Subject: High-torque digital servo, standard size

Hello,

We sell radio-controlled cars, boats and large aircraft under our own brand, and we want a high-torque digital servo for steering and control surfaces. Small robot builders will also use it as a joint. We would have it made under contract, 30,000 a year, at a factory cost of no more than 26 US dollars.

It must give 42 kg·cm (4.12 N·m) for a couple of seconds at 8.4 V, and turn 60° in 0.12 s or less unloaded. Travel is 270°. In ordinary use it works in bursts at up to 2.3 N·m. Count on a 20 mm arm, so full torque also pulls sideways on the output with 206 N.

It replaces servos in frames that already exist. The case enters a 40.5 × 20.5 mm opening, lead end first at a tilt, and is held by four screws on a 48 × 10 mm pattern. Keep it within 60 mm over the mounting points, 30 mm below the frame's face and 50 mm in total height. Mass is 90 g at most, without an arm. Our arms have the usual 25-tooth socket for a 5.9 mm spline and are held by one M3 screw.

Supply is 5.0 to 8.4 V from the receiver's battery, through a 300 mm lead with the usual three-way plug at 2.54 mm pitch. That plug carries 3 A lastingly. The command is a pulse of 0.5 to 2.5 ms.

Cars throw dust and wet grit, so the inside must stay clean in splashes. We will not print an ingress rating.

Regards,
Product manager

**Design reasoning**

**What 4.12 N·m means inside a 20 mm case**

The opening leaves room for a case of 40 × 20 mm, with 0.25 mm a side. Two load cases rule the design. At stall the output carries 4.12 N·m and 206 N from the arm, for seconds. At work it carries 2.3 N·m, about 56% of that, often.

**Motor and ratio**

A brushed motor is cheaper, but at stall all its current passes through a resting commutator contact. I take a brushless motor, 16 mm across and 16 mm long, with Hall sensors so that it has torque from standstill. It gives 25,000 rpm, and 26 mN·m at 8.2 A. Lead and bridge leave about 7.7 A, so 24.4 mN·m.

The speed target allows a ratio of up to 300:1 (25,000 rpm against 83 rpm). The torque target, with 0.17 N·m of friction in the output's upper bush, asks for at least 235:1 if the gears pass 75%. I settle on 258:1.

**Four stages folded on three axes**

The case limits the last wheel to about 16.5 mm. At module 0.5 that is 32 teeth on a 10-tooth pinion, or 3.2:1. Two more stages would then need 9:1 each. With 8-tooth pinions at module 0.3 that means wheels of 21.6 mm, wider than the case. So there are four stages: 8:48, 12:44, 9:33 and 10:32.

With each gear on its own axis, the centres span 3 × 8.4 + 10.5 = 35.7 mm. Adding the motor's and last wheel's radii gives 52 mm, too long. I fold the train instead. Gears 1 and 3 share a centre pin, and gear 2 turns above the motor. The span falls to 18.9 mm, or about 35 mm with the radii.

Gear 2 needs a lower bush exactly where the motor pinion turns. A 6.4 mm tower on the deck carries that bush above the pinion, and gear 2's wheel is a bell that covers the tower. A window in the tower's side lets wheel 1 reach the pinion.

**Teeth and pins**

At stall the last mesh carries 4.12 N·m / 8 mm = 515 N, or 548 N along the line of pressure. Over 4.5 mm of width at module 0.5 that is 229 MPa before the tooth's form is counted, which multiplies it by roughly three. Brass and plastics are out. All gears are 16MnCr5, case-hardened. The module grows from 0.3 to 0.5 with the load.

The small pinions are cut with positive shift against undercutting, and their wheels with as much negative shift, so the centre distances stay standard. Pinions 1 to 3 are hobbed separately and pressed into their wheels, because a hob cannot run out against a wheel 0.4 mm away. The pinion's own teeth, cropped, serve as the spline in a broached socket.

About 305 N reaches the centre pin's lower bush at stall. The third pinion starts to load the pin 2.8 mm above that bush, so a 2 mm pin sees at least 305 × 2.8 / 0.785 = about 1,100 MPa. It is a bought dowel of 60 HRC.

**The output shaft**

The shaft runs in a 695 bearing in the deck and a greased phosphor bronze bush in the top case, 14.75 mm apart, with the wheel almost midway. The mesh puts about 275 N on each. The arm's 206 N acts 20.4 mm above the lower bearing, and adds 206 × 20.4 / 14.75 = 285 N to the bush, which makes about 560 N. A 686 ball bearing of the same size has a static rating of 440 N and may dent, so I take the bush, 6 × 13 × 3.5 mm and without balls.

Turning this part from bar would waste most of the bar, and then still need a hobbed wheel, a spline and a slot. At 30,000 a year and this cost aim, metal injection moulding forms them all together. Only the thread is cut, and the two journals are ground.

**A case in two materials**

Milling the whole case from aluminium would cool well but cost three machined pieces. Moulding it all would wrap the motor in plastic. I mill only the middle, from 6061-T6. It holds the motor in a 16.1 mm bore with heat-conducting paste, the lower bearing, the sensor and the tower. The covers are PA6-GF30, injection moulded with 0.5° draft.

The tabs belong to the top case, but part of the reaction to the output torque arrives in the aluminium. It crosses the seam through a spigot 1.5 mm high, 0.05 mm tight across the top case's long walls. Four M2 × 28 thread-forming screws pass through the middle case and reach about 6 mm into the top one.

The centre pin's upper end, set straight into nylon, would load it with about 87 MPa at stall. Phosphor bronze bushes 6 mm across spread that to about 29 MPa.

**Knowing the angle**

A magnetic encoder would not wear. A potentiometer is cheaper, and one with 300° of electrical travel covers the 270°. It sits under the deck on the output's own axis, and its flatted shaft fits the output gear's slot without play. It has no end stops; the controller sets the range.

**Current, wires and wet grit**

One FR4 board, 32.8 × 16.2 × 1 mm, lies across the bottom. The motor's pins are soldered straight into it, and a foam pad presses its other end on a ledge. It carries the three-phase bridge, a current shunt and a thermistor. Current is to be cut to the plug's 3 A after 2 s. If the linkage stays jammed, that still leaves 8.4 V × 3 A = 25 W of heat in a case that sheds about 4 W, which can burn a hand or start a fire. I therefore give the controller a second limit: it cuts the current further as the thermistor warms, from a temperature to be found by test, and holding torque then falls towards 1.6 N·m. Three short wires reach the sensor, and none crosses a moving joint.

The lead leaves through a soft TPE grommet trapped between the middle case and the bottom cover. Both seams have a 0.6 mm nitrile cord squeezed 28%. Rings on the output shaft and under the four screw heads are squeezed 20%. The shaft's ring must pass over the spline during assembly, so the spline's crests are rounded at the tip and the journal has a 20° lead-in.

**Order of assembly**

1. Press the bushes into the middle case and ream them, then press in the lower bearing.
2. Slide gear 1 sideways under the tower and push in the centre pin.
3. Fit motor and sensor from below and screw them fast. Add the board with its lead, and solder the motor's pins.
4. Drop in gear 2, the output gear and gear 3, greased.
5. Lower the top case with its three bushes and ring.
6. Close the bottom, tighten the four screws and stick on the label.

For service, the four screws open both covers. With the top off, gears 3, output and 2 lift out in that order.

**Check against the brief**

- **4.12 N·m at 8.4 V:** to be tested. The motor offers 24.4 mN·m × 258.1 = 6.3 N·m before losses. The upper bush's friction comes on top of the load, so the train must pass (4.12 + 0.17) / 6.3 = 68%.
- **206 N arm pull at stall:** met on paper against dents, with wear to be tested. The lower bearing sees 350 N against 430 N. The upper bush is loaded with 560 / (6 × 3.5) = 27 MPa, and phosphor bronze yields only above 100 MPa. Its friction takes about 0.1 × 560 N × 3 mm = 0.17 N·m from the torque still to be tested, and its wear needs a test too.
- **2.3 N·m in bursts:** met for the lower bearing, with 350 × 0.56 = 196 N against ratings of 430 N at rest and about 1,080 N turning. The upper one, as a bronze bush, carries about 315 N, and its wear under that load is to be tested. Holding it draws 4.5 to 8 W by estimate, while the sealed case sheds about 4 W. Without pause I expect only some 1.6 N·m. The buyer has yet to tell us how long bursts and pauses last, and the heat must be worked out from that. For the teeth and the centre pin (at least 1,100 × 0.56 = about 620 MPa), neither fatigue at this load nor strength at stall is shown. Both sums are due before release.
- **60° in 0.12 s:** to be tested. At the motor's free speed it takes 0.103 s, and drag in the greased gears will add to that.
- **270° travel:** met by the sensor and the endless gears.
- **Size:** met, with 54.2 mm over the tabs, 26 mm below the frame's face and 43.7 mm in height.
- **Opening and screw pattern:** met for the 40 × 20 mm body and the 48 × 10 mm holes. The grommet stands out 5.1 mm, so tilting it in is to be worked out for the frames' thickness, which we must ask for, and to be tested. If it catches, the grommet must become flatter.
- **90 g:** the estimate is 85 g, to be weighed. The pieces come to about 80 g, and the lead, the board's parts and grease to about 5 g.
- **Arm fit:** met, with 25 teeth at 5.9 mm and an M3 thread that reaches 6 mm deep.
- **Supply, plug and lead:** met for the plug and the 300 mm lead. Running from 5.0 V, pulse response and current cut-back are to be tested once the controller is programmed.
- **Splashes and dust:** to be tested.
- **26 dollars:** not costed, so not shown. All pieces and the assembly must be priced at 30,000 a year before release. The moulded covers, moulded output gear and potentiometer serve it.

Some further weak spots stay open. The potentiometer wears, and its rated life must be compared with the buyer's use. The output can be turned by hand when the supply is off, so a robot's joint can drop. Whether a warning to robot builders is enough is a question for the buyer. Tolerances can reduce the 0.4 mm gaps between wheels to 0.1 mm. The bores of gears 1 and 3 need lapping after hardening.

**Still open: the heat of a jam**

The controller's cut-back by temperature is not written yet. That holds up the servo's release.

design.py (build123d, millimetres) builds the pieces and their assembly, and ends with product, the parts list, where each made piece names the folder of its shop programs. Its other words: bodies: what moves as one, the first standing still; joins: how the copies of a body hold; joints: a tree, each at 0 in the pose drawn; couples: gears, screws, belts and cables; cables: drawn only; order: each copy with the way it comes from, and how far; show: about six seconds of the product at work; yearly: how many are made in a year; spec: the ratings, loads, sizes and flows of such a product; drives: what moves each axis; tools: tool points with their payload; tolerances: datums, sizes and fits that matter, by piece. Part 1 of 2:

FILE: design.py
"""Standard-size brushless position servo: 42 kg cm at 8.4 V, 270 degrees, four steel spur stages."""

import math
from functools import cache
from typing import NamedTuple

from build123d import *


ON_BASE = (Align.CENTER, Align.CENTER, Align.MIN)
FROM_TOP = (Align.CENTER, Align.CENTER, Align.MAX)


class Gear(NamedTuple):
    """Involute spur teeth, 20 degrees. The first tooth is centred on +X."""

    module: float
    teeth: int
    shift: float
    topping: float = 0.0  # modules turned off the tips, to leave them a land
    backlash: float = 0.02  # taken off each tooth's thickness

    @property
    def pitch_d(self):
        return self.module * self.teeth

    @property
    def tip_d(self):
        return self.module * (self.teeth + 2 + 2 * self.shift - 2 * self.topping)

    @property
    def root_d(self):
        return self.module * (self.teeth - 2.5 + 2 * self.shift)


class Stub(NamedTuple):
    """A pinion's cropped teeth, which are pressed into its wheel as a spline."""

    pinion: Gear
    d: float
    drill_d: float  # of the wheel's socket, before broaching; it clears the pinion's roots
    lead: float


class Bush(NamedTuple):
    """A plain bearing, by its nominal sizes."""

    bore: float
    d: float
    w: float


class Bearing(NamedTuple):
    """An open miniature ball bearing."""

    bore: float
    d: float
    w: float
    inner_ring_d: float
    outer_ring_bore: float


# ---- Gear train, 258.1 : 1; the module grows with the load
SHIFT, FIRST_SHIFT, TOPPING = 0.45, 0.55, 0.06  # pinions plus, wheels minus
MOTOR_PINION, WHEEL_1 = Gear(0.3, 8, FIRST_SHIFT, 3 * TOPPING), Gear(0.3, 48, -FIRST_SHIFT)
PINION_1, WHEEL_2 = Gear(0.3, 12, SHIFT, TOPPING), Gear(0.3, 44, -SHIFT)
PINION_2, WHEEL_3 = Gear(0.4, 9, SHIFT, 1.5 * TOPPING), Gear(0.4, 33, -SHIFT)  # spans the same two axes as the stage before
PINION_3, OUTPUT_WHEEL = Gear(0.5, 10, SHIFT, TOPPING), Gear(0.5, 32, -SHIFT)
OUTPUT_X = -(PINION_3.pitch_d + OUTPUT_WHEEL.pitch_d) / 2  # the centre pin stands at x = 0
MOTOR_X = (MOTOR_PINION.pitch_d + WHEEL_1.pitch_d) / 2  # gear 2 turns on the same axis, above the motor

# ---- Case; heights count from the underside, and the three case pieces share that origin
CASE_L, CASE_W, CASE_R = 40, 20, 1
LOWER_SEAM, UPPER_SEAM, SEAM_EDGE = 2.4, 23.4, 0.08
DRAFT = 0.5  # mouldings
SCREW_PITCH_X, SCREW_PITCH_Y = 35.4, 15.4
SCREW_HOLE_D, SCREW_PILOT_D, SCREW_PILOT_TOP = 2.2, 1.75, 34.4
SCREW_PLACES = [(sx * SCREW_PITCH_X / 2, sy * SCREW_PITCH_Y / 2) for sx in (-1, 1) for sy in (-1, 1)]
LEAD_IN = 0.3  # at bores, seats and spigots
EDGE = 0.15  # small broken edges
INNER_R = 0.4  # inside corners of the mouldings
PILOT_PLAY = 0.08  # a side, between the bottom cover's lip and the middle case; half of it at each end of the spigot

# ---- Top case
SHOULDER, SHOULDER_CHAMFER = 36, 0.5
TAB_SPAN, TAB_Z, TAB_T, TAB_END_W, TAB_R, TAB_EDGE = 54.2, 26, 2.4, 18.4, 1, 0.1
MOUNT_PITCH_X, MOUNT_PITCH_Y, MOUNT_D, MOUNT_SLOT = 48, 10, 4.2, 2.6  # standard servo mounting pattern
RIB_L, RIB_H, RIB_T, RIB_R = 5.2, 2.5, 1.5, 0.4
HOOD_TOP, HOOD_END_X, HOOD_END_R, HOOD_ROOT_R, HOOD_CHAMFER = 37.4, 10.1, 7, 8.75, 0.3
DISC_D, DISC_TOP, DISC_CHAMFER = 17.7, 38.1, 0.25
COLLAR_D, COLLAR_TOP, COLLAR_BORE = 11, 38.7, 6.3
LABEL_INSET, LABEL_CLEAR_R, LABEL_T, LABEL_PLAY, LABEL_CORNER = 0.7, 12, 0.2, 0.15, 0.3
WALL = 1.3
GEAR_ROOM_L, GEAR_ROOM_W = 38, 17
INNER_RIB_T = 1.2
PIN_D, PIN_BORE, CENTRE_PIN_L = 2, 2.03, 15
BUSH_D, BUSH_BORE, BUSH_L, BUSH_TIGHT = 6, 2.02, 2.4, 0.05  # the knurl's crests stand 0.15 tighter
THRUST_D, THRUST_H = 3, 0.15  # the bush's raised face, which meets a gear inside its roots
SEAT_TIGHT = 0.08  # of the upper bearing in the moulding, all round

# ---- Middle case
BAND_Z, BAND_PITCH, BANDS, BAND_W, BAND_DEPTH, BAND_L = 8, 2.4, 4, 1, 0.3, 8.5
BAND_CUTTER_D = 10  # the bands run out on this circle
DECK, SPIGOT_TOP, GEAR_WELL_W, BAY_D, BAY_SLIDE = 23, 24.9, 14.6, 15.2, 2.5  # wheel 1 comes down in its bay and slides under the tower
SEAL_CORD, SEAL_GROOVE_W, SEAL_GROOVE_DEPTH = 0.6, 0.8, 0.43  # case seals: 28% squeeze, as a warped cover only opens the joint
RING_CORD, RING_ROOM = 0.5, 0.4  # rings on the screws: 20% squeeze
SPIGOT_TIGHT = 0.05  # the top case's long walls spring over the spigot, and pass the torque across the seam without play
SPIGOT_L, SPIGOT_W = GEAR_ROOM_L - PILOT_PLAY, GEAR_ROOM_W + SPIGOT_TIGHT
BOARD_ROOM_L, BOARD_ROOM_W, LEDGE = 36, 16.4, 4.3
LEDGE_W, TRACK_RELIEF = 0.5, 0.7  # the board touches metal only on its bare rim
SENSOR_ROOM_W, SENSOR_ROOM_END, SENSOR_ROOM_R, SENSOR_SEAT = 14.8, -1, 3.5, 17.2
MOTOR_BORE, MOTOR_SEAT, PILOT_BORE = 16.1, 20.6, 4  # heat-conducting paste fills the gap round the motor
TOWER_D, TOWER_TOP, WINDOW_R, WINDOW_H = 6.4, 27, 7.55, 1.5
DECK_BUSH_D, DECK_BUSH_L, DECK_BUSH_SEAT, DECK_BUSH_TIGHT = 4.4, 2.2, 2, 0.02  # one in the deck, one in the tower; each stands proud as a thrust face
CENTRE_PIN_Z, TOWER_BUSH_Z = DECK - DECK_BUSH_SEAT, TOWER_TOP - DECK_BUSH_SEAT
SMALL_SCREW_D, SMALL_SCREW_L, SMALL_HOLE_D, SMALL_RECESS_D, SMALL_RECESS_DEPTH = 1.6, 4, 1.8, 3.5, 0.6

# ---- Bottom cover and case screws
RELIEF, RELIEF_DEPTH, RELIEF_R = 4.5, 1.5, 2
FLOOR, LIP_T, LIP_TOP = 1.2, 0.9, 3.2
PAD_L, PAD_W, PAD_T, PAD_R, PAD_AT = 6, 3.2, 3, 1, (-8.8, 4.9)  # foam, squeezed 30%: it presses the board's free end on the ledge
SCREW_D, SCREW_HEAD_D, SCREW_HEAD_H = 2, 3.8, 1.3
SCREW_L = 28

# ---- Grommet and lead
LEAD_Z, CORE_D = 3.2, 1.2
GROMMET_W, GROMMET_H, GROMMET_FLANGE = 6, 3.9, 1.1
NOSE_L, NOSE_ROOT_H, NOSE_TIP_W, NOSE_TIP_H = 4, 3, 4.6, 2
NECK_W, NECK_H, NECK_L = 5.2, 2.8, 1.6
ANCHOR_W, ANCHOR_L, ANCHOR_R = 7.2, 1.4, 1.2
ANCHOR_TOP = LEDGE + TRACK_RELIEF
GROMMET_SQUEEZE, LEAD_WEB = 0.15, 0.5  # a side: neck and anchor seal in their notch and grip the lead
WELL_X = -CASE_L / 2 + NECK_L
PLUG_L, PLUG_W, PLUG_T, PLUG_PITCH = 14, 7.9, 2.6, 2.54  # JR servo plug
LEAD_BEND = 5.4
COIL_Y, COIL_R, COIL_PITCH, COIL_QUARTERS = 31.5, 18.5, 1.4, 9

# ---- Gear stack, from the deck up
GEAR_GAP, END_PLAY = 0.4, 0.15  # with the scatter of the top case and the gears the play reaches 0.3, which leaves 0.1 between any two wheels
WHEEL_1_W, WHEEL_2_W, WHEEL_3_W, OUTPUT_W = 0.8, 1.2, 2.6, 4.5
WHEEL_1_Z = CENTRE_PIN_Z + DECK_BUSH_L
WHEEL_2_Z = WHEEL_1_Z + WHEEL_1_W + GEAR_GAP
OUTPUT_Z = WHEEL_2_Z + WHEEL_2_W + GEAR_GAP
WHEEL_3_Z = OUTPUT_Z + OUTPUT_W + GEAR_GAP
STACK_TOP = WHEEL_3_Z + WHEEL_3_W
CEILING = STACK_TOP + END_PLAY + THRUST_H  # the top case's bosses, its bushes and the upper bearing end here
PINION_1_L, PINION_3_L = OUTPUT_Z - WHEEL_1_Z, STACK_TOP - OUTPUT_Z
SPLINE_1, SPLINE_2, SPLINE_3 = Stub(PINION_1, 3.7, 3.2, 0.2), Stub(PINION_2, 4, 3.1, LEAD_IN), Stub(PINION_3, 5.5, 4.4, LEAD_IN)
STUB_TIGHT, FLANK_PLAY, SOCKET_SINK = 0.02, 0.02, 0.1  # tight on the ground crests; retaining compound fills the play on each flank
TOOTH_LEAD = 0.2  # on the end of each pinion that slides into mesh
PINION_1_LEAD = 0.5  # its tips fall away above wheel 2, and stay clear of the output wheel's as gear 1 floats up
BELL_D, BELL_BORE = 9.6, 7
SHAFT_PLAY, SHAFT_COLLAR_D, SHAFT_COLLAR_L, TOP_JOURNAL_L = 0.02, 2.8, 0.3, 2.4  # pinion 2 is cut on its shaft
FOOT_JOURNAL_D, TOP_JOURNAL_D = PIN_D - SHAFT_PLAY, BUSH_BORE - SHAFT_PLAY
STUB_2_START, STUB_2_END, PINION_2_END = DECK_BUSH_L + SHAFT_COLLAR_L, WHEEL_3_Z - GEAR_GAP - TOWER_BUSH_Z, STACK_TOP - TOWER_BUSH_Z  # along that shaft
BELL_DEPTH, BELL_H = TOWER_BUSH_Z + STUB_2_START - WHEEL_2_Z, TOWER_BUSH_Z + STUB_2_END - WHEEL_2_Z
MOTOR_PINION_L, BOND_PLAY = 2.3, 0.02  # keyed by the flat of the motor's shaft, and bonded

# ---- Output gear and its bearings
UPPER, LOWER = Bush(6, 13, 3.5), Bearing(5, 13, 4, 7.6, 10.6)  # a bronze bush, as the arm's pull at stall would dent a 686; and a 695
LOWER_SEAT_D, RING_RELIEF, JOURNAL_PLAY = LOWER.d - 0.01, 0.2, 0.01  # the outer ring and the bush are pressed into the cases; the shaft slides through the inner ring
UPPER_BORE = UPPER.bore - JOURNAL_PLAY + SHAFT_PLAY  # the shaft turns in it
OUTPUT_FOOT = DECK - RING_RELIEF - LOWER.w
NECK_D, HUB_D = 5.8, 6.9  # shoulders for the lower inner ring and the upper bush; they clear wheels 1 and 3
INDEX_D, INDEX_R, INDEX_DEPTH = 1, 5.5, 0.3  # a dimple in line with the sensor's slot
SPLINE_TEETH, SPLINE_D, SPLINE_ROOT_D, SPLINE_LAND = 25, 5.9, 5.2, 0.14  # standard 25T servo spline
SPLINE_TOP, SPLINE_TIP_D, SPLINE_CHAMFER_H = 43.7, 4.7, 0.85
SPLINE_Z = 38.6
ARM_SCREW_D, ARM_SINK_D = 3, 3.8  # M3 arm screw
ARM_THREAD_L, ARM_DRILL_D, ARM_DRILL_L = 6, 2.5, 7.5
HOLLOW_D, HOLLOW_L, HUB_R = 2, 15, 0.5  # the screw's hole runs on, tapered, and keeps the walls even
DRIVE_SLOT_L, DRIVE_SLOT_W, DRIVE_SLOT_DEPTH, DRIVE_TIGHT = 3.4, 1.6, 2.6, 0.02  # takes the flats of the sensor's shaft without play
SHAFT_CORD, SHAFT_GLAND_D, SHAFT_GLAND_H = 0.6, 6.95, 0.8  # the shaft's ring lies over the upper bearing: 20% squeeze
SEAT_TOP = CEILING + UPPER.w
SEAL_LEAD_L, SEAL_LEAD_ANGLE = 0.5, 20  # the upper journal's lead-in for that ring, between the gland and the spline (ISO 3601-2)
CREST_BLEND_R = 1  # rounds the tip's chamfer into the spline's crests, which the ring passes first

# ---- Motor, sensor and board
MOTOR_D, MOTOR_L, MOTOR_NOSE_L, MOTOR_SHAFT_D, MOTOR_SHAFT_L, MOTOR_SCREW_PITCH = 16, 16, 1.2, 1.5, 3.9, 10.4
MOTOR_TIP_D, MOTOR_FLAT = 1.2, 0.45  # the shaft's end, and its flat from the axis
MOTOR_CAP_T, MOTOR_CAP_ROOM = 1, 0.6  # the insulating end cap is hollowed round each pin for its solder
MAGNET_D, MAGNET_L = 7.5, 11
UNIT_PILOT_D = PILOT_BORE - 0.02
PHASE_PIN_D, HALL_PIN_D, MOTOR_PIN_L = 0.8, 0.45, 2.1
PHASE_PINS = [(5.5, 3.9 * k) for k in (-1, 0, 1)]  # from the motor's axis
HALL_PINS = [(1.3 * k, 6.5) for k in (-2, -1, 0, 1, 2)]
POT_W, POT_H, POT_BUSH_L, POT_SHAFT_D, POT_BLADE_L = 10, 4.5, 1.2, 3, 2.4
POT_EAR_R, POT_EAR_ANGLE, POT_EAR_W, POT_EAR_T = 8.4, 35, 3.6, 0.8  # its screw passes beside the lower bearing
POT_EAR = (POT_EAR_R * math.cos(math.radians(POT_EAR_ANGLE)), POT_EAR_R * math.sin(math.radians(POT_EAR_ANGLE)))
SENSOR_SCREW_AT = (OUTPUT_X + POT_EAR[0], POT_EAR[1])
POT_LUG_L, POT_WIRE_D, POT_WIRE_BEND = 2, 0.8, 2.4
POT_LUGS = [(1.8 * k, -4.4) for k in (-1, 0, 1)]  # from the output axis
BOARD_T, BOARD_PLAY, BOARD_END_X = 1, 0.1, -14.9
BOARD_Z = LEDGE - BOARD_T
LEAD_PADS = [(-13.4, 2.3 * k) for k in (-1, 0, 1)]  # signal, supply, ground
POT_PADS = [(-9.6 + x, -5.7) for x, _ in POT_LUGS]
PHASE_HOLE_D, HALL_HOLE_D, LEAD_HOLE_D, POT_HOLE_D = 1.1, 0.7, 1, 0.7


def level(z):
    return Plane.XY.offset(z)


def edges_at(part, z):
    return part.edges().filter_by_position(Axis.Z, z - 0.001, z + 0.001)


def tooth_face(gear, tip_d=None):
    """The section of a gear with rounded roots; tip_d crops the teeth."""
    angle, step = math.radians(20), 2 * math.pi / gear.teeth
    thickness = gear.module * (math.pi / 2 + 2 * gear.shift * math.tan(angle)) - gear.backlash
    base_r, tip_r, root_r = gear.pitch_d / 2 * math.cos(angle), (tip_d or gear.tip_d) / 2, gear.root_d / 2
    start_r = max(base_r, root_r + 0.2 * gear.module)
    radii = [start_r + (tip_r - start_r) * (k / 4) ** 1.5 for k in range(5)]

    def half_width(r):
        roll = math.acos(min(base_r / r, 1))
        return thickness / gear.pitch_d + math.tan(angle) - angle - math.tan(roll) + roll

    def polar(r, a):
        return Vector(r * math.cos(a), r * math.sin(a))

    outline = []
    for middle in (k * step for k in range(gear.teeth)):
        rising = [polar(r, middle - half_width(r)) for r in radii]
        falling = [polar(r, middle + half_width(r)) for r in reversed(radii)]
        outline += [
            Edge.make_spline(rising),
            Edge.make_three_point_arc(rising[-1], polar(tip_r, middle), falling[0]),
            Edge.make_spline(falling),
            Edge.make_three_point_arc(falling[-1], polar(root_r, middle + step / 2), polar(start_r, middle + step - half_width(start_r))),
        ]
    return Face(Wire(outline))


def socket_face(stub):
    """The broached hole of a wheel: tight on the crests of the pinion's cropped teeth, and clear of their flanks."""
    return tooth_face(stub.pinion._replace(backlash=stub.pinion.backlash - 2 * FLANK_PLAY), stub.d - STUB_TIGHT)


def flatted_face(play=0.0):
    """Section of the motor shaft's end."""
    with BuildSketch() as section:
        Circle((MOTOR_TIP_D + play) / 2)
        split(bisect_by=Plane.YZ.offset(MOTOR_FLAT + play / 2), keep=Keep.BOTTOM)
    return section.face()


def spline_face():
    """Straight-flanked serrations with a land on each crest and in each root."""
    step, corners = 2 * math.pi / SPLINE_TEETH, []
    for k in range(2 * SPLINE_TEETH):
        d = SPLINE_ROOT_D if k % 2 else SPLINE_D
        corners += [(d / 2 * math.cos(a), d / 2 * math.sin(a)) for a in (k * step / 2 - SPLINE_LAND / d, k * step / 2 + SPLINE_LAND / d)]
    return Face(Wire.make_polygon(corners))


def hood_face(inset=0.0):
    """Plan of the raised gear cover: two circles and their tangents."""
    lean = math.asin((HOOD_ROOT_R - HOOD_END_R) / (HOOD_END_X - OUTPUT_X))
    root_r, end_r = HOOD_ROOT_R - inset, HOOD_END_R - inset
    root = (OUTPUT_X + root_r * math.sin(lean), root_r * math.cos(lean))
    end = (HOOD_END_X + end_r * math.sin(lean), end_r * math.cos(lean))
    with BuildSketch() as plan:
        with BuildLine():
            Line(root, end)
            ThreePointArc(end, (HOOD_END_X + end_r, 0), (end[0], -end[1]))
            Line((end[0], -end[1]), (root[0], -root[1]))
            ThreePointArc((root[0], -root[1]), (OUTPUT_X - root_r, 0), root)
        make_face()
    return plan.face()


def label_face(play=0.0):
    with BuildSketch() as plan:
        add(hood_face(LABEL_INSET + play))
        with Locations((OUTPUT_X, 0)):
            Circle(LABEL_CLEAR_R + play, mode=Mode.SUBTRACT)
        fillet(plan.vertices().sort_by(Axis.X)[:2], LABEL_CORNER)
    return plan.face()


def tab_face():
    """Both tabs in plan: their sides leave the case's flanks on a tangent."""
    flank_x, end_x = CASE_L / 2 - CASE_R, TAB_SPAN / 2
    with BuildSketch() as plan:
        with BuildLine():
            for side in (1, -1):
                Line((-flank_x, side * CASE_W / 2), (flank_x, side * CASE_W / 2))
                Line((side * end_x, -TAB_END_W / 2), (side * end_x, TAB_END_W / 2))
                for end in (1, -1):
                    TangentArc((end * flank_x, side * CASE_W / 2), (end * end_x, side * TAB_END_W / 2), tangent=(end, 0))
        make_face()
        fillet([v for v in plan.vertices() if abs(v.X) > flank_x + 1], TAB_R)
    return plan.face()


def well_face():
    """Where the grommet's anchor lies, in the middle case and the bottom cover."""
    with BuildSketch() as plan:
        with Locations((WELL_X, 0)):
            RectangleRounded(4, ANCHOR_W, ANCHOR_R, align=(Align.MIN, Align.CENTER))
    return plan.face()


def band_face():
    """What one band takes from the +X end: it wraps both corners and runs out on the flanks."""
    cutter_r = BAND_CUTTER_D / 2
    floor_x = CASE_L / 2 - BAND_L + math.sqrt(cutter_r**2 - (cutter_r - BAND_DEPTH) ** 2)
    with BuildSketch() as plan:
        with Locations((floor_x, 0)):
            Rectangle(BAND_L, CASE_W + 2, align=(Align.MIN, Align.CENTER))
        with Locations(*[(floor_x, side * (CASE_W / 2 - BAND_DEPTH + cutter_r)) for side in (1, -1)]):
            Circle(cutter_r)
        RectangleRounded(CASE_L - 2 * BAND_DEPTH, CASE_W - 2 * BAND_DEPTH, CASE_R - BAND_DEPTH, mode=Mode.SUBTRACT)
    return plan.face()


def sensor_room_face():
    centre_x = -(BOARD_ROOM_L - BOARD_ROOM_W) / 2
    with BuildSketch() as plan:
        with Locations((centre_x, 0)):
            Circle(SENSOR_ROOM_W / 2)
            Rectangle(SENSOR_ROOM_END - centre_x, SENSOR_ROOM_W, align=(Align.MIN, Align.CENTER))
        fillet(plan.vertices().group_by(Axis.X)[-1], SENSOR_ROOM_R)
    return plan.face()


def on_level(face, z):
    return face.moved(Location((0, 0, z)))


@cache
def top_case_skin():
    """The top case's outside, as one solid."""
    with BuildPart() as rib:
        with BuildSketch(Plane.XZ):
            root_x, foot = CASE_L / 2 - CASE_R, TAB_Z + TAB_T - 1
            slope = RIB_H / RIB_L
            Polygon((root_x, foot), (CASE_L / 2 + RIB_L + 1 / slope, foot), (root_x, TAB_Z + TAB_T + RIB_H + CASE_R * slope), align=None)
        extrude(amount=RIB_T / 2, both=True)
        fillet(rib.edges().filter_by(Plane.XZ).sort_by(SortBy.LENGTH)[-2:], RIB_R)
        split(bisect_by=Plane.YZ.offset(CASE_L / 2 + RIB_L + 1), keep=Keep.BOTTOM)
    with BuildPart() as skin:
        extrude(on_level(tab_face(), TAB_Z), TAB_T, dir=(0, 0, 1))
        draft(skin.faces().filter_by(Axis.Z, reverse=True), level(TAB_Z), DRAFT)
        with Locations((0, 0, TAB_Z + TAB_T)):
            with GridLocations(MOUNT_PITCH_X, MOUNT_PITCH_Y, 2, 2):
                Hole(MOUNT_D / 2, TAB_T)
            with GridLocations(TAB_SPAN, MOUNT_PITCH_Y, 2, 2):
                Box(TAB_SPAN - MOUNT_PITCH_X, MOUNT_SLOT, TAB_T, align=FROM_TOP, mode=Mode.SUBTRACT)
        chamfer(edges_at(skin, TAB_Z) + edges_at(skin, TAB_Z + TAB_T), TAB_EDGE)
        with BuildSketch(level(TAB_Z)) as body:
            RectangleRounded(CASE_L, CASE_W, CASE_R)
        extrude(amount=SHOULDER - TAB_Z, taper=DRAFT)
        extrude(body.sketch, TAB_Z - UPPER_SEAM, dir=(0, 0, -1), taper=DRAFT)
        chamfer(edges_at(skin, SHOULDER), SHOULDER_CHAMFER)
        with PolarLocations(0, 2):
            add(rib.part)
        extrude(on_level(hood_face(), SHOULDER), HOOD_TOP - SHOULDER, dir=(0, 0, 1))
        chamfer(edges_at(skin, HOOD_TOP), HOOD_CHAMFER)
        with Locations((OUTPUT_X, 0, SHOULDER)):
            Cylinder(DISC_D / 2, DISC_TOP - SHOULDER, align=ON_BASE)
            chamfer(edges_at(skin, DISC_TOP), DISC_CHAMFER)
            Cylinder(COLLAR_D / 2, COLLAR_TOP - SHOULDER, align=ON_BASE)
            chamfer(edges_at(skin, COLLAR_TOP), EDGE)
        extrude(on_level(label_face(), HOOD_TOP), LABEL_T, dir=(0, 0, -1), mode=Mode.SUBTRACT)
    return skin.part


def roof_frame_face():
    """What stays under the roof: the bearing's housing, two bosses and their ribs."""
    with BuildSketch() as plan:
        with Locations((OUTPUT_X, 0)):
            Circle(UPPER.d / 2 + WALL)
        with Locations((OUTPUT_X + UPPER.d / 3, 0)):
            Rectangle(CASE_L, CASE_W, align=(Align.MAX, Align.CENTER))
        with Locations((0, 0), (MOTOR_X, 0)):
            Circle(BUSH_D / 2 + INNER_RIB_T)
            Rectangle(INNER_RIB_T, CASE_W)
        Rectangle(2 * MOTOR_X, BUSH_D)
        Rectangle(CASE_L, INNER_RIB_T)
    return plan.face()


def make_top_case():
    with BuildPart() as case:
        add(top_case_skin())
        # Gear room
        with BuildSketch(level(UPPER_SEAM)):
            SlotOverall(GEAR_ROOM_L, GEAR_ROOM_W)
        extrude(amount=CEILING - UPPER_SEAM, taper=DRAFT, mode=Mode.SUBTRACT)
        fillet(edges_at(case, CEILING), INNER_R)
        # Rebate of the upper seal, which the screws press on the middle case's rim
        with BuildSketch(level(UPPER_SEAM)):
            SlotOverall(SPIGOT_L + 2 * SEAL_GROOVE_W, SPIGOT_W + 2 * SEAL_GROOVE_W)
        extrude(amount=SEAL_GROOVE_DEPTH, mode=Mode.SUBTRACT)
        # The roof is cored out under the shoulder, and deeper under the hood
        with BuildSketch(level(CEILING)):
            SlotOverall(GEAR_ROOM_L - 3 * INNER_R, GEAR_ROOM_W - 3 * INNER_R)
            add(roof_frame_face(), mode=Mode.SUBTRACT)
        extrude(amount=SHOULDER - WALL - CEILING, mode=Mode.SUBTRACT)
        with BuildSketch(level(CEILING)):
            add(hood_face(WALL))
            add(roof_frame_face(), mode=Mode.SUBTRACT)
        extrude(amount=HOOD_TOP - LABEL_T - WALL - CEILING, mode=Mode.SUBTRACT)
        # Seats of the bushes and the upper bearing
        with Locations((0, 0, CEILING), (MOTOR_X, 0, CEILING)):
            Cylinder((BUSH_D - BUSH_TIGHT) / 2, BUSH_L, align=ON_BASE, mode=Mode.SUBTRACT)
            Cone(BUSH_D / 2 + EDGE, (BUSH_D - BUSH_TIGHT) / 2, LEAD_IN, align=ON_BASE, mode=Mode.SUBTRACT)
        with Locations((OUTPUT_X, 0, CEILING)):
            Cylinder((UPPER.d - SEAT_TIGHT) / 2, UPPER.w, align=ON_BASE, mode=Mode.SUBTRACT)
            Cone(UPPER.d / 2 + EDGE, (UPPER.d - SEAT_TIGHT) / 2, LEAD_IN, align=ON_BASE, mode=Mode.SUBTRACT)
        # Gland of the shaft seal, between the upper bush and the collar's lip
        with Locations((OUTPUT_X, 0, SEAT_TOP)):
            Cylinder(SHAFT_GLAND_D / 2, SHAFT_GLAND_H, align=ON_BASE, mode=Mode.SUBTRACT)
            Cylinder(COLLAR_BORE / 2, COLLAR_TOP - SEAT_TOP, align=ON_BASE, mode=Mode.SUBTRACT)
        # Pilots of the thread-forming case screws
        with BuildSketch(level(UPPER_SEAM)):
            with Locations(*SCREW_PLACES):
                Circle(SCREW_PILOT_D / 2)
        extrude(amount=SCREW_PILOT_TOP - UPPER_SEAM, taper=DRAFT, mode=Mode.SUBTRACT)
        with Locations(*[(x, y, UPPER_SEAM) for x, y in SCREW_PLACES]):
            Cone(SCREW_HOLE_D / 2, SCREW_HOLE_D / 2 - LEAD_IN, 0.5, align=ON_BASE, mode=Mode.SUBTRACT)
    return case.part


def make_middle_case():
    with BuildPart() as case:
        with BuildSketch(level(LOWER_SEAM)):
            RectangleRounded(CASE_L, CASE_W, CASE_R)
        extrude(amount=UPPER_SEAM - LOWER_SEAM)
        chamfer(edges_at(case, LOWER_SEAM) + edges_at(case, UPPER_SEAM), SEAM_EDGE)
        # Cooling bands
        for k in range(BANDS):
            for turn in (0, 180):
                extrude(on_level(band_face().rotate(Axis.Z, turn), BAND_Z + k * BAND_PITCH), BAND_W, dir=(0, 0, 1), mode=Mode.SUBTRACT)
        # The top case's spigot, and the well inside it whose floor is the deck
        with BuildSketch(level(UPPER_SEAM)):
            SlotOverall(SPIGOT_L, SPIGOT_W)
        extrude(amount=SPIGOT_TOP - UPPER_SEAM)
        chamfer(edges_at(case, SPIGOT_TOP), LEAD_IN)
        with BuildSketch(level(DECK)):
            SlotCenterPoint(((OUTPUT_X + MOTOR_X) / 2, 0), (MOTOR_X, 0), GEAR_WELL_W)
            SlotCenterPoint((-BAY_SLIDE / 2, 0), (0, 0), BAY_D)
        extrude(amount=SPIGOT_TOP - DECK, mode=Mode.SUBTRACT)
        # Tower of gear 2; wheel 1 reaches the motor pinion through its window
        with Locations((MOTOR_X, 0, DECK)):
            Cylinder(TOWER_D / 2, TOWER_TOP - DECK, align=ON_BASE)
        with Locations((0, 0, DECK)):
            Cylinder(WINDOW_R, WINDOW_H, align=ON_BASE, mode=Mode.SUBTRACT)
        # Rooms of the board, the sensor and the motor
        with BuildSketch(level(LOWER_SEAM)):
            SlotOverall(BOARD_ROOM_L, BOARD_ROOM_W)
            add(well_face())
        extrude(amount=LEDGE - LOWER_SEAM, mode=Mode.SUBTRACT)
        with BuildSketch(level(LEDGE)):
            SlotOverall(BOARD_ROOM_L - 2 * LEDGE_W, BOARD_ROOM_W - 2 * LEDGE_W)
            add(well_face())
        extrude(amount=TRACK_RELIEF, mode=Mode.SUBTRACT)
        extrude(on_level(sensor_room_face(), LEDGE), SENSOR_SEAT - LEDGE, dir=(0, 0, 1), mode=Mode.SUBTRACT)
        with Locations((MOTOR_X, 0, LEDGE)):
            Cylinder(MOTOR_BORE / 2, MOTOR_SEAT - LEDGE, align=ON_BASE, mode=Mode.SUBTRACT)
        with Locations((-CASE_L / 2, 0, LEAD_Z)):
            Box(2 * NECK_L + 1, NECK_W, NECK_H, mode=Mode.SUBTRACT)
        # Seats of the lower bearing and both bushes; the pilots of sensor and motor lie in line with them
        with Locations((OUTPUT_X, 0, DECK)):
            Cylinder(LOWER_SEAT_D / 2, DECK - OUTPUT_FOOT, align=FROM_TOP, mode=Mode.SUBTRACT)
            Cone(LOWER_SEAT_D / 2, LOWER_SEAT_D / 2 + LEAD_IN, LEAD_IN, align=FROM_TOP, mode=Mode.SUBTRACT)
            Cylinder(LOWER.outer_ring_bore / 2, DECK - OUTPUT_FOOT + RING_RELIEF, align=FROM_TOP, mode=Mode.SUBTRACT)
            Cylinder(PILOT_BORE / 2, DECK - SENSOR_SEAT, align=FROM_TOP, mode=Mode.SUBTRACT)
        for x, top in ((0, DECK), (MOTOR_X, TOWER_TOP)):
            with Locations((x, 0, top)):
                Cylinder(DECK_BUSH_D / 2, DECK_BUSH_SEAT, align=FROM_TOP, mode=Mode.SUBTRACT)
                Cone(DECK_BUSH_D / 2, DECK_BUSH_D / 2 + EDGE, EDGE, align=FROM_TOP, mode=Mode.SUBTRACT)
        with Locations((MOTOR_X, 0, TOWER_TOP)):
            Cylinder(PILOT_BORE / 2, TOWER_TOP - MOTOR_SEAT, align=FROM_TOP, mode=Mode.SUBTRACT)
        # Screw holes
        with Locations(*[(MOTOR_X, side * MOTOR_SCREW_PITCH / 2, DECK) for side in (1, -1)]):
            Cylinder(SMALL_RECESS_D / 2, SMALL_RECESS_DEPTH, align=FROM_TOP, mode=Mode.SUBTRACT)
            Cylinder(SMALL_HOLE_D / 2, DECK - MOTOR_SEAT, align=FROM_TOP, mode=Mode.SUBTRACT)
        with Locations((*SENSOR_SCREW_AT, DECK)):
            Hole(SMALL_SCREW_D / 2, DECK - SENSOR_SEAT)
        with Locations(*[(x, y, UPPER_SEAM) for x, y in SCREW_PLACES]):
            Hole(SCREW_HOLE_D / 2)
    return case.part


@cache
def bottom_cover_skin():
    """The bottom cover's outside up to the seam, as one solid."""
    with BuildPart() as skin:
        with BuildSketch(level(LOWER_SEAM)):
            RectangleRounded(CASE_L, CASE_W, CASE_R)
        extrude(amount=LOWER_SEAM, dir=(0, 0, -1), taper=DRAFT)
        with BuildSketch():
            with GridLocations(CASE_L, CASE_W, 2, 2):
                RectangleRounded(2 * RELIEF, 2 * RELIEF, RELIEF_R)
        extrude(amount=RELIEF_DEPTH, mode=Mode.SUBTRACT)
        chamfer(edges_at(skin, 0), EDGE)
    return skin.part


def make_bottom_cover():
    lip_l, lip_w = BOARD_ROOM_L - 2 * PILOT_PLAY, BOARD_ROOM_W - 2 * PILOT_PLAY
    with BuildPart() as cover:
        add(bottom_cover_skin())
        # Seal groove, and the lip that enters the middle case and ends clear of the board
        with BuildSketch(level(LOWER_SEAM)):
            SlotOverall(lip_l + 2 * SEAL_GROOVE_W, lip_w + 2 * SEAL_GROOVE_W)
        extrude(amount=-SEAL_GROOVE_DEPTH, mode=Mode.SUBTRACT)
        with BuildSketch(level(FLOOR)):
            SlotOverall(lip_l, lip_w)
        extrude(amount=LIP_TOP - FLOOR)
        chamfer(edges_at(cover, LIP_TOP), LEAD_IN)
        with BuildSketch(level(FLOOR)):
            SlotOverall(lip_l - 2 * LIP_T, lip_w - 2 * LIP_T)
        extrude(amount=LIP_TOP - FLOOR, mode=Mode.SUBTRACT)
        fillet(edges_at(cover, FLOOR), INNER_R)
        extrude(on_level(well_face(), FLOOR), LIP_TOP - FLOOR, dir=(0, 0, 1), mode=Mode.SUBTRACT)
        with Locations((-CASE_L / 2, 0, LEAD_Z)):
            Box(2 * NECK_L + 1, NECK_W, NECK_H, mode=Mode.SUBTRACT)
        # Each screw hole holds a ring round the shank; the head bears on solid plastic outside it
        with Locations(*[(x, y, LOWER_SEAM) for x, y in SCREW_PLACES]):
            Hole(SCREW_D / 2 + RING_ROOM)
    return cover.part


def make_board_pad():
    """At its free thickness."""
    with BuildPart() as pad:
        with BuildSketch():
            RectangleRounded(PAD_L, PAD_W, PAD_R)
        extrude(amount=PAD_T)
    return pad.part


def make_label():
    with BuildPart() as label:
        extrude(label_face(LABEL_PLAY), LABEL_T, dir=(0, 0, 1))
    return label.part


@cache
def grommet_body():
    """Origin: the middle of the face that lies on the case; the nose points to -X."""
    with BuildPart() as body:
        Box(GROMMET_FLANGE, GROMMET_W, GROMMET_H, align=(Align.MAX, Align.CENTER, Align.CENTER))
        with BuildSketch(Plane.YZ.offset(-GROMMET_FLANGE)):
            Rectangle(GROMMET_W, NOSE_ROOT_H)
        with BuildSketch(Plane.YZ.offset(-GROMMET_FLANGE - NOSE_L)):
            Rectangle(NOSE_TIP_W, NOSE_TIP_H)
        loft()
        # Neck and anchor, at their free sizes
        Box(NECK_L, NECK_W + 2 * GROMMET_SQUEEZE, NECK_H + 2 * GROMMET_SQUEEZE, align=(Align.MIN, Align.CENTER, Align.CENTER))
        with BuildSketch(level(FLOOR - GROMMET_SQUEEZE - LEAD_Z)) as anchor:
            with Locations((NECK_L, 0)):
                Rectangle(ANCHOR_L, ANCHOR_W + 2 * GROMMET_SQUEEZE, align=(Align.MIN, Align.CENTER))
            fillet(anchor.vertices().group_by(Axis.X)[0], ANCHOR_R - GROMMET_SQUEEZE - EDGE)
        extrude(amount=ANCHOR_TOP - FLOOR + 2 * GROMMET_SQUEEZE)
    return body.part


def lead_face():
    """Section of the flat lead: three cores and the webs between them."""
    with BuildSketch() as section:
        Rectangle(2 * CORE_D, LEAD_WEB)
        with GridLocations(CORE_D, 0, 3, 1):
            Circle(CORE_D / 2)
    return Plane.YZ * section.face()


def make_grommet():
    with BuildPart() as grommet:
        add(grommet_body())
        extrude(lead_face(), GROMMET_FLANGE + NOSE_L, both=True, mode=Mode.SUBTRACT)
    return grommet.part


def make_output_gear(stock=0.0):
    """Origin: the foot of the lower journal. With stock (a side, on both journals) it is the moulded blank, without its thread."""
    wheel_z, hub_top, spline_z, top = (z - OUTPUT_FOOT for z in (OUTPUT_Z, CEILING - END_PLAY, SPLINE_Z, SPLINE_TOP))
    foot_r, journal_r = ((bearing.bore - JOURNAL_PLAY) / 2 + stock for bearing in (LOWER, UPPER))
    lead_slope = math.tan(math.radians(SEAL_LEAD_ANGLE))
    lead_l = SEAL_LEAD_L + stock / lead_slope  # the lead-in is moulded, and runs on through the stock
    with BuildPart() as gear:
        with BuildSketch(Plane.XZ):
            Polygon((0, 0), (foot_r - LEAD_IN - stock, 0), (foot_r, LEAD_IN + stock), (foot_r, LOWER.w), (NECK_D / 2, LOWER.w), (NECK_D / 2, wheel_z),
                    (HUB_D / 2, wheel_z), (HUB_D / 2, hub_top), (journal_r, hub_top), (journal_r, spline_z - lead_l), (journal_r - lead_l * lead_slope, spline_z), (0, spline_z), align=None)
        revolve(axis=Axis.Z)
        extrude(on_level(tooth_face(OUTPUT_WHEEL), wheel_z), OUTPUT_W)
        fillet([edges_at(gear, z).sort_by(SortBy.LENGTH)[-1] for z in (wheel_z, wheel_z + OUTPUT_W)], HUB_R)
        extrude(on_level(spline_face(), spline_z - SEAL_LEAD_L), top - spline_z + SEAL_LEAD_L)
        with BuildSketch(Plane.XZ):
            with BuildLine():
                tip, knee, crest = (SPLINE_TIP_D / 2, top), (SPLINE_D / 2, top - SPLINE_CHAMFER_H), (SPLINE_D / 2, top - 2 * SPLINE_CHAMFER_H)
                FilletPolyline(tip, knee, crest, radius=CREST_BLEND_R)
                Polyline(crest, (SPLINE_D, crest[1]), (SPLINE_D, top), tip)
            make_face()
        revolve(axis=Axis.Z, mode=Mode.SUBTRACT)
        with Locations((0, 0, top)):
            CounterSinkHole((ARM_DRILL_D if stock else ARM_SCREW_D) / 2, ARM_SINK_D / 2, ARM_THREAD_L, 90)
            Hole(ARM_DRILL_D / 2, ARM_DRILL_L)
        with Locations((0, 0, top - HOLLOW_L)):
            Cone(HOLLOW_D / 2, ARM_DRILL_D / 2, HOLLOW_L - ARM_DRILL_L, align=ON_BASE, mode=Mode.SUBTRACT)
        # The sensor's drive slot with its lead-in, and the mark that shows its direction
        with BuildSketch():
            SlotOverall(DRIVE_SLOT_L, DRIVE_SLOT_W)
        extrude(amount=DRIVE_SLOT_DEPTH, mode=Mode.SUBTRACT)
        chamfer(gear.faces().sort_by(Axis.Z)[0].inner_wires()[0].edges(), TOOTH_LEAD)
        with Locations((-INDEX_R, 0, wheel_z + OUTPUT_W)):
            Cylinder(INDEX_D / 2, INDEX_DEPTH, align=FROM_TOP, mode=Mode.SUBTRACT)
    return gear.part


def led_in_teeth(pinion, start, end, lead=TOOTH_LEAD):
    """Teeth from start to end, their tips bevelled at the end."""
    r = pinion.tip_d / 2
    with BuildPart() as teeth:
        extrude(on_level(tooth_face(pinion), start), end - start)
        with BuildSketch(Plane.XZ):
            Polygon((r - lead, end), (r + lead, end - 2 * lead), (r + lead, end), align=None)
        revolve(axis=Axis.Z, mode=Mode.SUBTRACT)
    return teeth.part


def stubbed_teeth(stub, start, step, end, lead=TOOTH_LEAD):
    """A pinion's teeth, cropped from start to the step that its wheel is pressed up to."""
    r, outside = stub.d / 2, stub.pinion.tip_d
    with BuildPart() as teeth:
        add(led_in_teeth(stub.pinion, start, end, lead))
        with BuildSketch(Plane.XZ):
            Polygon((r - stub.lead, start), (outside, start), (outside, step), (r, step), (r, start + stub.lead), align=None)
        revolve(axis=Axis.Z, mode=Mode.SUBTRACT)
    return teeth.part


def running_pinion(stub, stub_l, length, lead=TOOTH_LEAD):
    """Origin: the stub's end. The pin enters at the other."""
    with BuildPart() as pinion:
        add(stubbed_teeth(stub, 0, stub_l, length, lead))
        with Locations((0, 0, length)):
            CounterSinkHole(PIN_BORE / 2, PIN_BORE / 2 + EDGE, length, 90)
    return pinion.part


def make_pinion_1():
    return running_pinion(SPLINE_1, WHEEL_1_W, PINION_1_L, PINION_1_LEAD)


def make_pinion_2():
    """Origin: the foot of its shaft, whose journals run in the tower and the top case."""
    foot_r, top_r, collar_r, end = FOOT_JOURNAL_D / 2, TOP_JOURNAL_D / 2, SHAFT_COLLAR_D / 2, PINION_2_END + TOP_JOURNAL_L
    with BuildPart() as pinion:
        with BuildSketch(Plane.XZ):
            Polygon((0, 0), (foot_r - TOOTH_LEAD, 0), (foot_r, TOOTH_LEAD), (foot_r, DECK_BUSH_L), (collar_r, DECK_BUSH_L), (collar_r, PINION_2_END),
                    (top_r, PINION_2_END), (top_r, end - TOOTH_LEAD), (top_r - TOOTH_LEAD, end), (0, end), align=None)
        revolve(axis=Axis.Z)
        add(stubbed_teeth(SPLINE_2, STUB_2_START, STUB_2_END, PINION_2_END))
    return pinion.part


def make_pinion_3():
    return running_pinion(SPLINE_3, WHEEL_3_W, PINION_3_L)


def socket(stub, height):
    """What a wheel gives up for its pinion, which enters through the countersink on top."""
    mouth_r, drill_r = stub.d / 2 + SOCKET_SINK, stub.drill_d / 2
    with BuildPart() as room:
        extrude(socket_face(stub), height)
        with BuildSketch(Plane.XZ):
            Polygon((0, 0), (drill_r, 0), (drill_r, height - mouth_r + drill_r), (mouth_r, height), (0, height), align=None)
        revolve(axis=Axis.Z)
    return room.part


def disc_wheel(teeth, width, stub):
    with BuildPart() as wheel:
        extrude(tooth_face(teeth), width)
        add(socket(stub, width), mode=Mode.SUBTRACT)
    return wheel.part


def make_wheel_1():
    return disc_wheel(WHEEL_1, WHEEL_1_W, SPLINE_1)


def make_wheel_2():
    with BuildPart() as wheel:
        extrude(tooth_face(WHEEL_2), WHEEL_2_W)
        Cylinder(BELL_D / 2, BELL_H, align=ON_BASE)  # the bell covers the deck's tower
        chamfer(edges_at(wheel, BELL_H), LEAD_IN)
        Cylinder(BELL_BORE / 2, BELL_DEPTH, align=ON_BASE, mode=Mode.SUBTRACT)
        add(socket(SPLINE_2, BELL_H), mode=Mode.SUBTRACT)
    return wheel.part


def make_wheel_3():
    return disc_wheel(WHEEL_3, WHEEL_3_W, SPLINE_3)


def make_motor_pinion():
    with BuildPart() as pinion:
        add(led_in_teeth(MOTOR_PINION, 0, MOTOR_PINION_L))
        extrude(flatted_face(BOND_PLAY), MOTOR_PINION_L, mode=Mode.SUBTRACT)
    return pinion.part


def make_pin_bush():
    """Origin: the middle of the face that seats in the top case. The rim is knurled; the shaft enters through the thrust face."""
    with BuildPart() as bush:
        Cylinder(BUSH_D / 2, BUSH_L, align=ON_BASE)
        Cylinder(THRUST_D / 2, BUSH_L + THRUST_H, align=ON_BASE)
        with Locations((0, 0, BUSH_L + THRUST_H)):
            CounterSinkHole(BUSH_BORE / 2, BUSH_BORE / 2 + EDGE, BUSH_L + THRUST_H, 90)
    return bush.part


def make_upper_bush():
    """Origin: the middle of the face that meets the output gear's hub."""
    with BuildPart() as bush:
        Cylinder(UPPER.d / 2, UPPER.w, align=ON_BASE)
        Hole(UPPER_BORE / 2)
        chamfer(bush.edges().filter_by(GeomType.CIRCLE), EDGE)
    return bush.part


def make_deck_bush():
    with BuildPart() as bush:
        Cylinder((DECK_BUSH_D + DECK_BUSH_TIGHT) / 2, DECK_BUSH_L, align=ON_BASE)
        chamfer(bush.edges().filter_by(GeomType.CIRCLE), EDGE)
        with Locations((0, 0, DECK_BUSH_L)):
            CounterSinkHole(PIN_D / 2, PIN_D / 2 + EDGE, DECK_BUSH_L, 90)
    return bush.part


def board_face():
    with BuildSketch() as plan:
        SlotOverall(BOARD_ROOM_L - 2 * BOARD_PLAY, BOARD_ROOM_W - 2 * BOARD_PLAY)
        split(bisect_by=Plane.YZ.offset(BOARD_END_X))
    return plan.face()


def make_control_board():
    with BuildPart() as board:
        extrude(board_face(), BOARD_T, dir=(0, 0, 1))
        with Locations((MOTOR_X, 0)):
            with Locations(*PHASE_PINS):
                Hole(PHASE_HOLE_D / 2)
            with Locations(*HALL_PINS):
                Hole(HALL_HOLE_D / 2)
        with Locations(*LEAD_PADS):
            Hole(LEAD_HOLE_D / 2)
        with Locations(*POT_PADS):
            Hole(POT_HOLE_D / 2)
    return board.part


# ---- Bought parts


def make_motor_stator():
    """Origin: the middle of the front face; the can hangs below it."""
    can_l = MOTOR_L - MOTOR_CAP_T
    with BuildPart() as stator:
        Cylinder(MOTOR_D / 2, can_l, align=FROM_TOP)
        chamfer(edges_at(stator, 0), LEAD_IN)
        Cylinder(UNIT_PILOT_D / 2, MOTOR_NOSE_L, align=ON_BASE)
        chamfer(edges_at(stator, MOTOR_NOSE_L), LEAD_IN)
        with Locations((0, 0, MOTOR_NOSE_L)):
            Hole(MOTOR_SHAFT_D / 2 + 0.02)
        with Locations((0, 0, -MOTOR_L / 2)):
            Cylinder(MAGNET_D / 2 + 0.2, MAGNET_L + 0.6, mode=Mode.SUBTRACT)
        with GridLocations(0, MOTOR_SCREW_PITCH, 1, 2):
            Hole(SMALL_SCREW_D / 2, 3)
        for places, d in ((PHASE_PINS, PHASE_PIN_D), (HALL_PINS, HALL_PIN_D)):
            with Locations(*[(x, y, -can_l) for x, y in places]):
                Cylinder(d / 2, MOTOR_CAP_T + MOTOR_PIN_L, align=FROM_TOP)
    return stator.part


def make_motor_end_cap():
    with BuildPart() as cap:
        Cylinder(MOTOR_D / 2, MOTOR_CAP_T, align=ON_BASE)
        chamfer(edges_at(cap, 0), EDGE)
        for places, d in ((PHASE_PINS, PHASE_PIN_D), (HALL_PINS, HALL_PIN_D)):
            with Locations(*places):
                Cylinder(d / 2, MOTOR_CAP_T, align=ON_BASE, mode=Mode.SUBTRACT)
                Cone(1.3 * d, d / 2, MOTOR_CAP_ROOM, align=ON_BASE, mode=Mode.SUBTRACT)
    return cap.part

def make_motor_rotor():
    step = MOTOR_SHAFT_L - MOTOR_PINION_L
    with BuildPart() as rotor:
        with Locations((0, 0, step)):
            Cylinder(MOTOR_SHAFT_D / 2, step + MOTOR_L - MOTOR_CAP_T - LEAD_IN, align=FROM_TOP)
        extrude(on_level(flatted_face(), step), MOTOR_PINION_L)
        with Locations((0, 0, -MOTOR_L / 2)):
            Cylinder(MAGNET_D / 2, MAGNET_L)
    return rotor.part


def make_potentiometer_body():
    """Origin: the middle of the face that seats under the deck."""
    with BuildPart() as body:
        with BuildSketch():
            RectangleRounded(POT_W, POT_W, 1.5)
        extrude(amount=-POT_H)
        with BuildSketch():
            with Locations((POT_EAR[0] / 2, POT_EAR[1] / 2)):
                SlotCenterToCenter(POT_EAR_R, POT_EAR_W, POT_EAR_ANGLE)
        extrude(amount=-POT_EAR_T)
        Cylinder(UNIT_PILOT_D / 2, POT_BUSH_L, align=ON_BASE)
        chamfer(edges_at(body, POT_BUSH_L), 0.2)
        with Locations((0, 0, POT_BUSH_L)):
            Hole(POT_SHAFT_D / 2 + 0.02, POT_BUSH_L + POT_H - 1)
        with Locations(POT_EAR):
            Hole(SMALL_HOLE_D / 2)
        with Locations(*[(x, y, -POT_H) for x, y in POT_LUGS]):
            Box(1, 0.3, POT_LUG_L, align=FROM_TOP)
    return body.part


def make_potentiometer_shaft():
    flats_z = OUTPUT_FOOT - RING_RELIEF - SENSOR_SEAT
    with BuildPart() as shaft:
        with Locations((0, 0, flats_z)):
            Cylinder(POT_SHAFT_D / 2, flats_z + POT_H - 1, align=FROM_TOP)
        with BuildSketch(level(flats_z)):
            Circle(POT_SHAFT_D / 2)
            Rectangle(POT_SHAFT_D, DRIVE_SLOT_W + DRIVE_TIGHT, mode=Mode.INTERSECT)
        extrude(amount=POT_BLADE_L)
        chamfer(edges_at(shaft, flats_z + POT_BLADE_L), LEAD_IN)
    return shaft.part


def inner_ring(bearing):
    with BuildPart() as ring:
        Cylinder(bearing.inner_ring_d / 2, bearing.w, align=ON_BASE)
        Hole(bearing.bore / 2)
        chamfer(ring.edges().filter_by(GeomType.CIRCLE).group_by(SortBy.RADIUS)[0], 0.1)
    return ring.part


def outer_ring(bearing):
    with BuildPart() as ring:
        Cylinder(bearing.d / 2, bearing.w, align=ON_BASE)
        chamfer(ring.edges().filter_by(GeomType.CIRCLE), 0.1)
        Hole(bearing.inner_ring_d / 2 + 0.04)
        with Locations((0, 0, 0), (0, 0, bearing.w)):
            Cylinder(bearing.outer_ring_bore / 2, 0.8, mode=Mode.SUBTRACT)
    return ring.part


def make_lower_inner_ring():
    return inner_ring(LOWER)


def make_lower_outer_ring():
    return outer_ring(LOWER)


def make_centre_pin():
    """Both ends lead in at 15 degrees over 0.35."""
    r, tip_r, lead, length = PIN_D / 2, PIN_D / 2 - 0.09, 0.35, CENTRE_PIN_L
    with BuildPart() as pin:
        with BuildSketch(Plane.XZ):
            Polygon((0, 0), (tip_r, 0), (r, lead), (r, length - lead), (tip_r, length), (0, length), align=None)
        revolve(axis=Axis.Z)
    return pin.part


def pan_screw(d, length, head_d, head_h):
    """Origin: under the head; the shank points to -Z."""
    with BuildPart() as screw:
        with BuildSketch(Plane.XZ):
            with BuildLine():
                Polyline((0, head_h), (0, -length), (0.38 * d, -length), (d / 2, 0.12 * d - length), (d / 2, 0), (head_d / 2, 0), (head_d / 2, 0.45 * head_h))
                TangentArc((0, head_h), (head_d / 2, 0.45 * head_h), tangent=(1, 0))
            make_face()
        revolve(axis=Axis.Z)
        with BuildSketch(level(head_h)):
            Rectangle(0.55 * head_d, 0.13 * head_d)
            Rectangle(0.13 * head_d, 0.55 * head_d)
        extrude(amount=-0.7 * head_h, mode=Mode.SUBTRACT)
    return screw.part


def make_case_screw():
    return pan_screw(SCREW_D, SCREW_L, SCREW_HEAD_D, SCREW_HEAD_H)


def make_small_screw():
    return pan_screw(SMALL_SCREW_D, SMALL_SCREW_L, 3.2, 1.3)


def o_ring(bore, cord):
    with BuildPart() as ring:
        Torus((bore + cord) / 2, cord / 2)
    return ring.part


def make_shaft_seal():
    return o_ring(UPPER.bore - JOURNAL_PLAY, SHAFT_CORD)


def make_screw_seal():
    return o_ring(SCREW_D, RING_CORD)


def laid_cord(length, width):
    """Seal cord as it lies on an oval of that size."""
    straight = length - width
    with BuildPart() as cord:
        with BuildSketch(Plane.YZ.offset(straight / 2)) as section:
            with Locations((width / 2, 0)):
                Circle(SEAL_CORD / 2)
        revolve(axis=Axis((straight / 2, 0, 0), (0, 0, -1)), revolution_arc=180)
        extrude(section.sketch, straight, dir=(-1, 0, 0))
        add(cord.part.rotate(Axis.Z, 180))
    return cord.part


def make_upper_seal():
    return laid_cord(SPIGOT_L + SEAL_CORD, SPIGOT_W + SEAL_CORD)


def make_lower_seal():
    """Its two ends butt on the grommet's anchor."""
    grow = SEAL_GROOVE_W - 2 * PILOT_PLAY
    with BuildPart() as seal:
        add(laid_cord(BOARD_ROOM_L + grow, BOARD_ROOM_W + grow))
        with Locations((WELL_X, 0)):
            Box(4, ANCHOR_W, 1, mode=Mode.SUBTRACT)
    return seal.part


def make_plug():
    """Origin: the middle of the face where the cores enter; it lies flat and points to +X."""
    with BuildPart() as plug:
        Box(PLUG_L, PLUG_W, PLUG_T, align=(Align.MIN, Align.CENTER, Align.CENTER))
        chamfer(plug.edges().filter_by(Axis.X).group_by(Axis.Z)[-1], 0.6)  # key
        with BuildSketch(Plane.YZ.offset(PLUG_L)):
            with GridLocations(PLUG_PITCH, 0, 3, 1):
                Rectangle(1, 1)
        extrude(amount=-6, mode=Mode.SUBTRACT)
        with Locations((PLUG_L / 2, 0, PLUG_T / 2)):
            with GridLocations(0, PLUG_PITCH, 1, 3):
                Box(4, 1.4, 0.6, mode=Mode.SUBTRACT)  # windows of the contacts' latches
    return plug.part


# ---- Placing


def meshed(gear, turn, toward, mate):
    """The turn of a mate that stands in the direction `toward` from a gear, with a gap on the gear's tooth."""
    return (toward + 180 + 180 / mate.teeth - (turn - toward) * gear.teeth / mate.teeth) % (360 / mate.teeth)


GEAR_3_TURN = meshed(OUTPUT_WHEEL, 0, 0, PINION_3)
GEAR_2_TURN = meshed(WHEEL_3, GEAR_3_TURN, 0, PINION_2)
GEAR_1_TURN = meshed(WHEEL_2, GEAR_2_TURN, 180, PINION_1)
MOTOR_TURN = meshed(WHEEL_1, GEAR_1_TURN, 0, MOTOR_PINION)
UPSIDE_DOWN = Rotation(180, 0, 0)
PLUG_AT = (PLUG_L / 2, COIL_Y + PLUG_W, PLUG_T / 2)


def at(x, z, turn=0):
    return Location((x, 0, z), (0, 0, turn))


if __name__ == "__main__":
    bush, deck_bush, case_screw, small_screw, screw_seal = make_pin_bush(), make_deck_bush(), make_case_screw(), make_small_screw(), make_screw_seal()
    assembly = Compound(children=[
        Location() * make_middle_case(),  # Middle case-1
        Location() * make_top_case(),  # Top case-1
        Location() * make_bottom_cover(),  # Bottom cover-1
        at(0, HOOD_TOP - LABEL_T) * make_label(),  # Label-1
        at(-CASE_L / 2, LEAD_Z) * make_grommet(),  # Grommet-1
        at(OUTPUT_X, OUTPUT_FOOT) * make_output_gear(),  # Output gear-1
        at(0, STACK_TOP, GEAR_3_TURN) * UPSIDE_DOWN * make_wheel_3(),  # Third wheel-1
        at(0, STACK_TOP, GEAR_3_TURN) * UPSIDE_DOWN * make_pinion_3(),  # Third pinion-1
        at(MOTOR_X, WHEEL_2_Z, GEAR_2_TURN) * make_wheel_2(),  # Second wheel-1
        at(MOTOR_X, TOWER_BUSH_Z, GEAR_2_TURN) * make_pinion_2(),  # Second pinion-1
        at(0, WHEEL_1_Z, GEAR_1_TURN) * make_wheel_1(),  # First wheel-1
        at(0, WHEEL_1_Z, GEAR_1_TURN) * make_pinion_1(),  # First pinion-1
        at(MOTOR_X, MOTOR_SEAT + MOTOR_SHAFT_L - MOTOR_PINION_L, MOTOR_TURN) * make_motor_pinion(),  # Motor pinion-1
        at(0, CENTRE_PIN_Z) * make_centre_pin(),  # Centre pin-1
        *[at(x, CEILING + BUSH_L) * UPSIDE_DOWN * bush for x in (0, MOTOR_X)],  # Pin bush
        *[at(x, z) * deck_bush for x, z in ((0, CENTRE_PIN_Z), (MOTOR_X, TOWER_BUSH_Z))],  # Deck bush
        at(OUTPUT_X, OUTPUT_FOOT) * make_lower_inner_ring(),  # Lower inner ring-1
        at(OUTPUT_X, OUTPUT_FOOT) * make_lower_outer_ring(),  # Lower outer ring-1
        at(OUTPUT_X, CEILING) * make_upper_bush(),  # Upper bush-1
        at(MOTOR_X, MOTOR_SEAT) * make_motor_stator(),  # Motor stator-1
        at(MOTOR_X, MOTOR_SEAT - MOTOR_L) * make_motor_end_cap(),  # Motor end cap-1
        at(MOTOR_X, MOTOR_SEAT, MOTOR_TURN) * make_motor_rotor(),  # Motor rotor-1
        at(OUTPUT_X, SENSOR_SEAT) * make_potentiometer_body(),  # Potentiometer body-1
        at(OUTPUT_X, SENSOR_SEAT) * make_potentiometer_shaft(),  # Potentiometer shaft-1
        at(0, BOARD_Z) * make_control_board(),  # Control board-1
        Location((*PAD_AT, FLOOR)) * make_board_pad(),  # Board pad-1
        *[Location((MOTOR_X, side * MOTOR_SCREW_PITCH / 2, DECK - SMALL_RECESS_DEPTH)) * small_screw for side in (1, -1)],  # Motor screw
        Location((*SENSOR_SCREW_AT, SENSOR_SEAT - POT_EAR_T)) * UPSIDE_DOWN * small_screw,  # Sensor screw-1
        *[Location((x, y, RELIEF_DEPTH)) * UPSIDE_DOWN * case_screw for x, y in SCREW_PLACES],  # Case screw
        *[Location((x, y, RELIEF_DEPTH + RING_CORD / 2)) * screw_seal for x, y in SCREW_PLACES],  # Screw seal
        at(OUTPUT_X, SEAT_TOP + SHAFT_GLAND_H / 2) * make_shaft_seal(),  # Shaft seal-1
        at(0, UPPER_SEAM + SEAL_GROOVE_DEPTH / 2) * make_upper_seal(),  # Upper seal-1
        at(0, LOWER_SEAM - SEAL_GROOVE_DEPTH / 2) * make_lower_seal(),  # Lower seal-1
        Location(PLUG_AT, (0, 0, 180)) * make_plug(),  # Plug-1
    ])


def cable(d, finish, way):
    return {"d": d, "finish": finish, "through": [["case", list(place), list(heading)] for place, heading in way]}
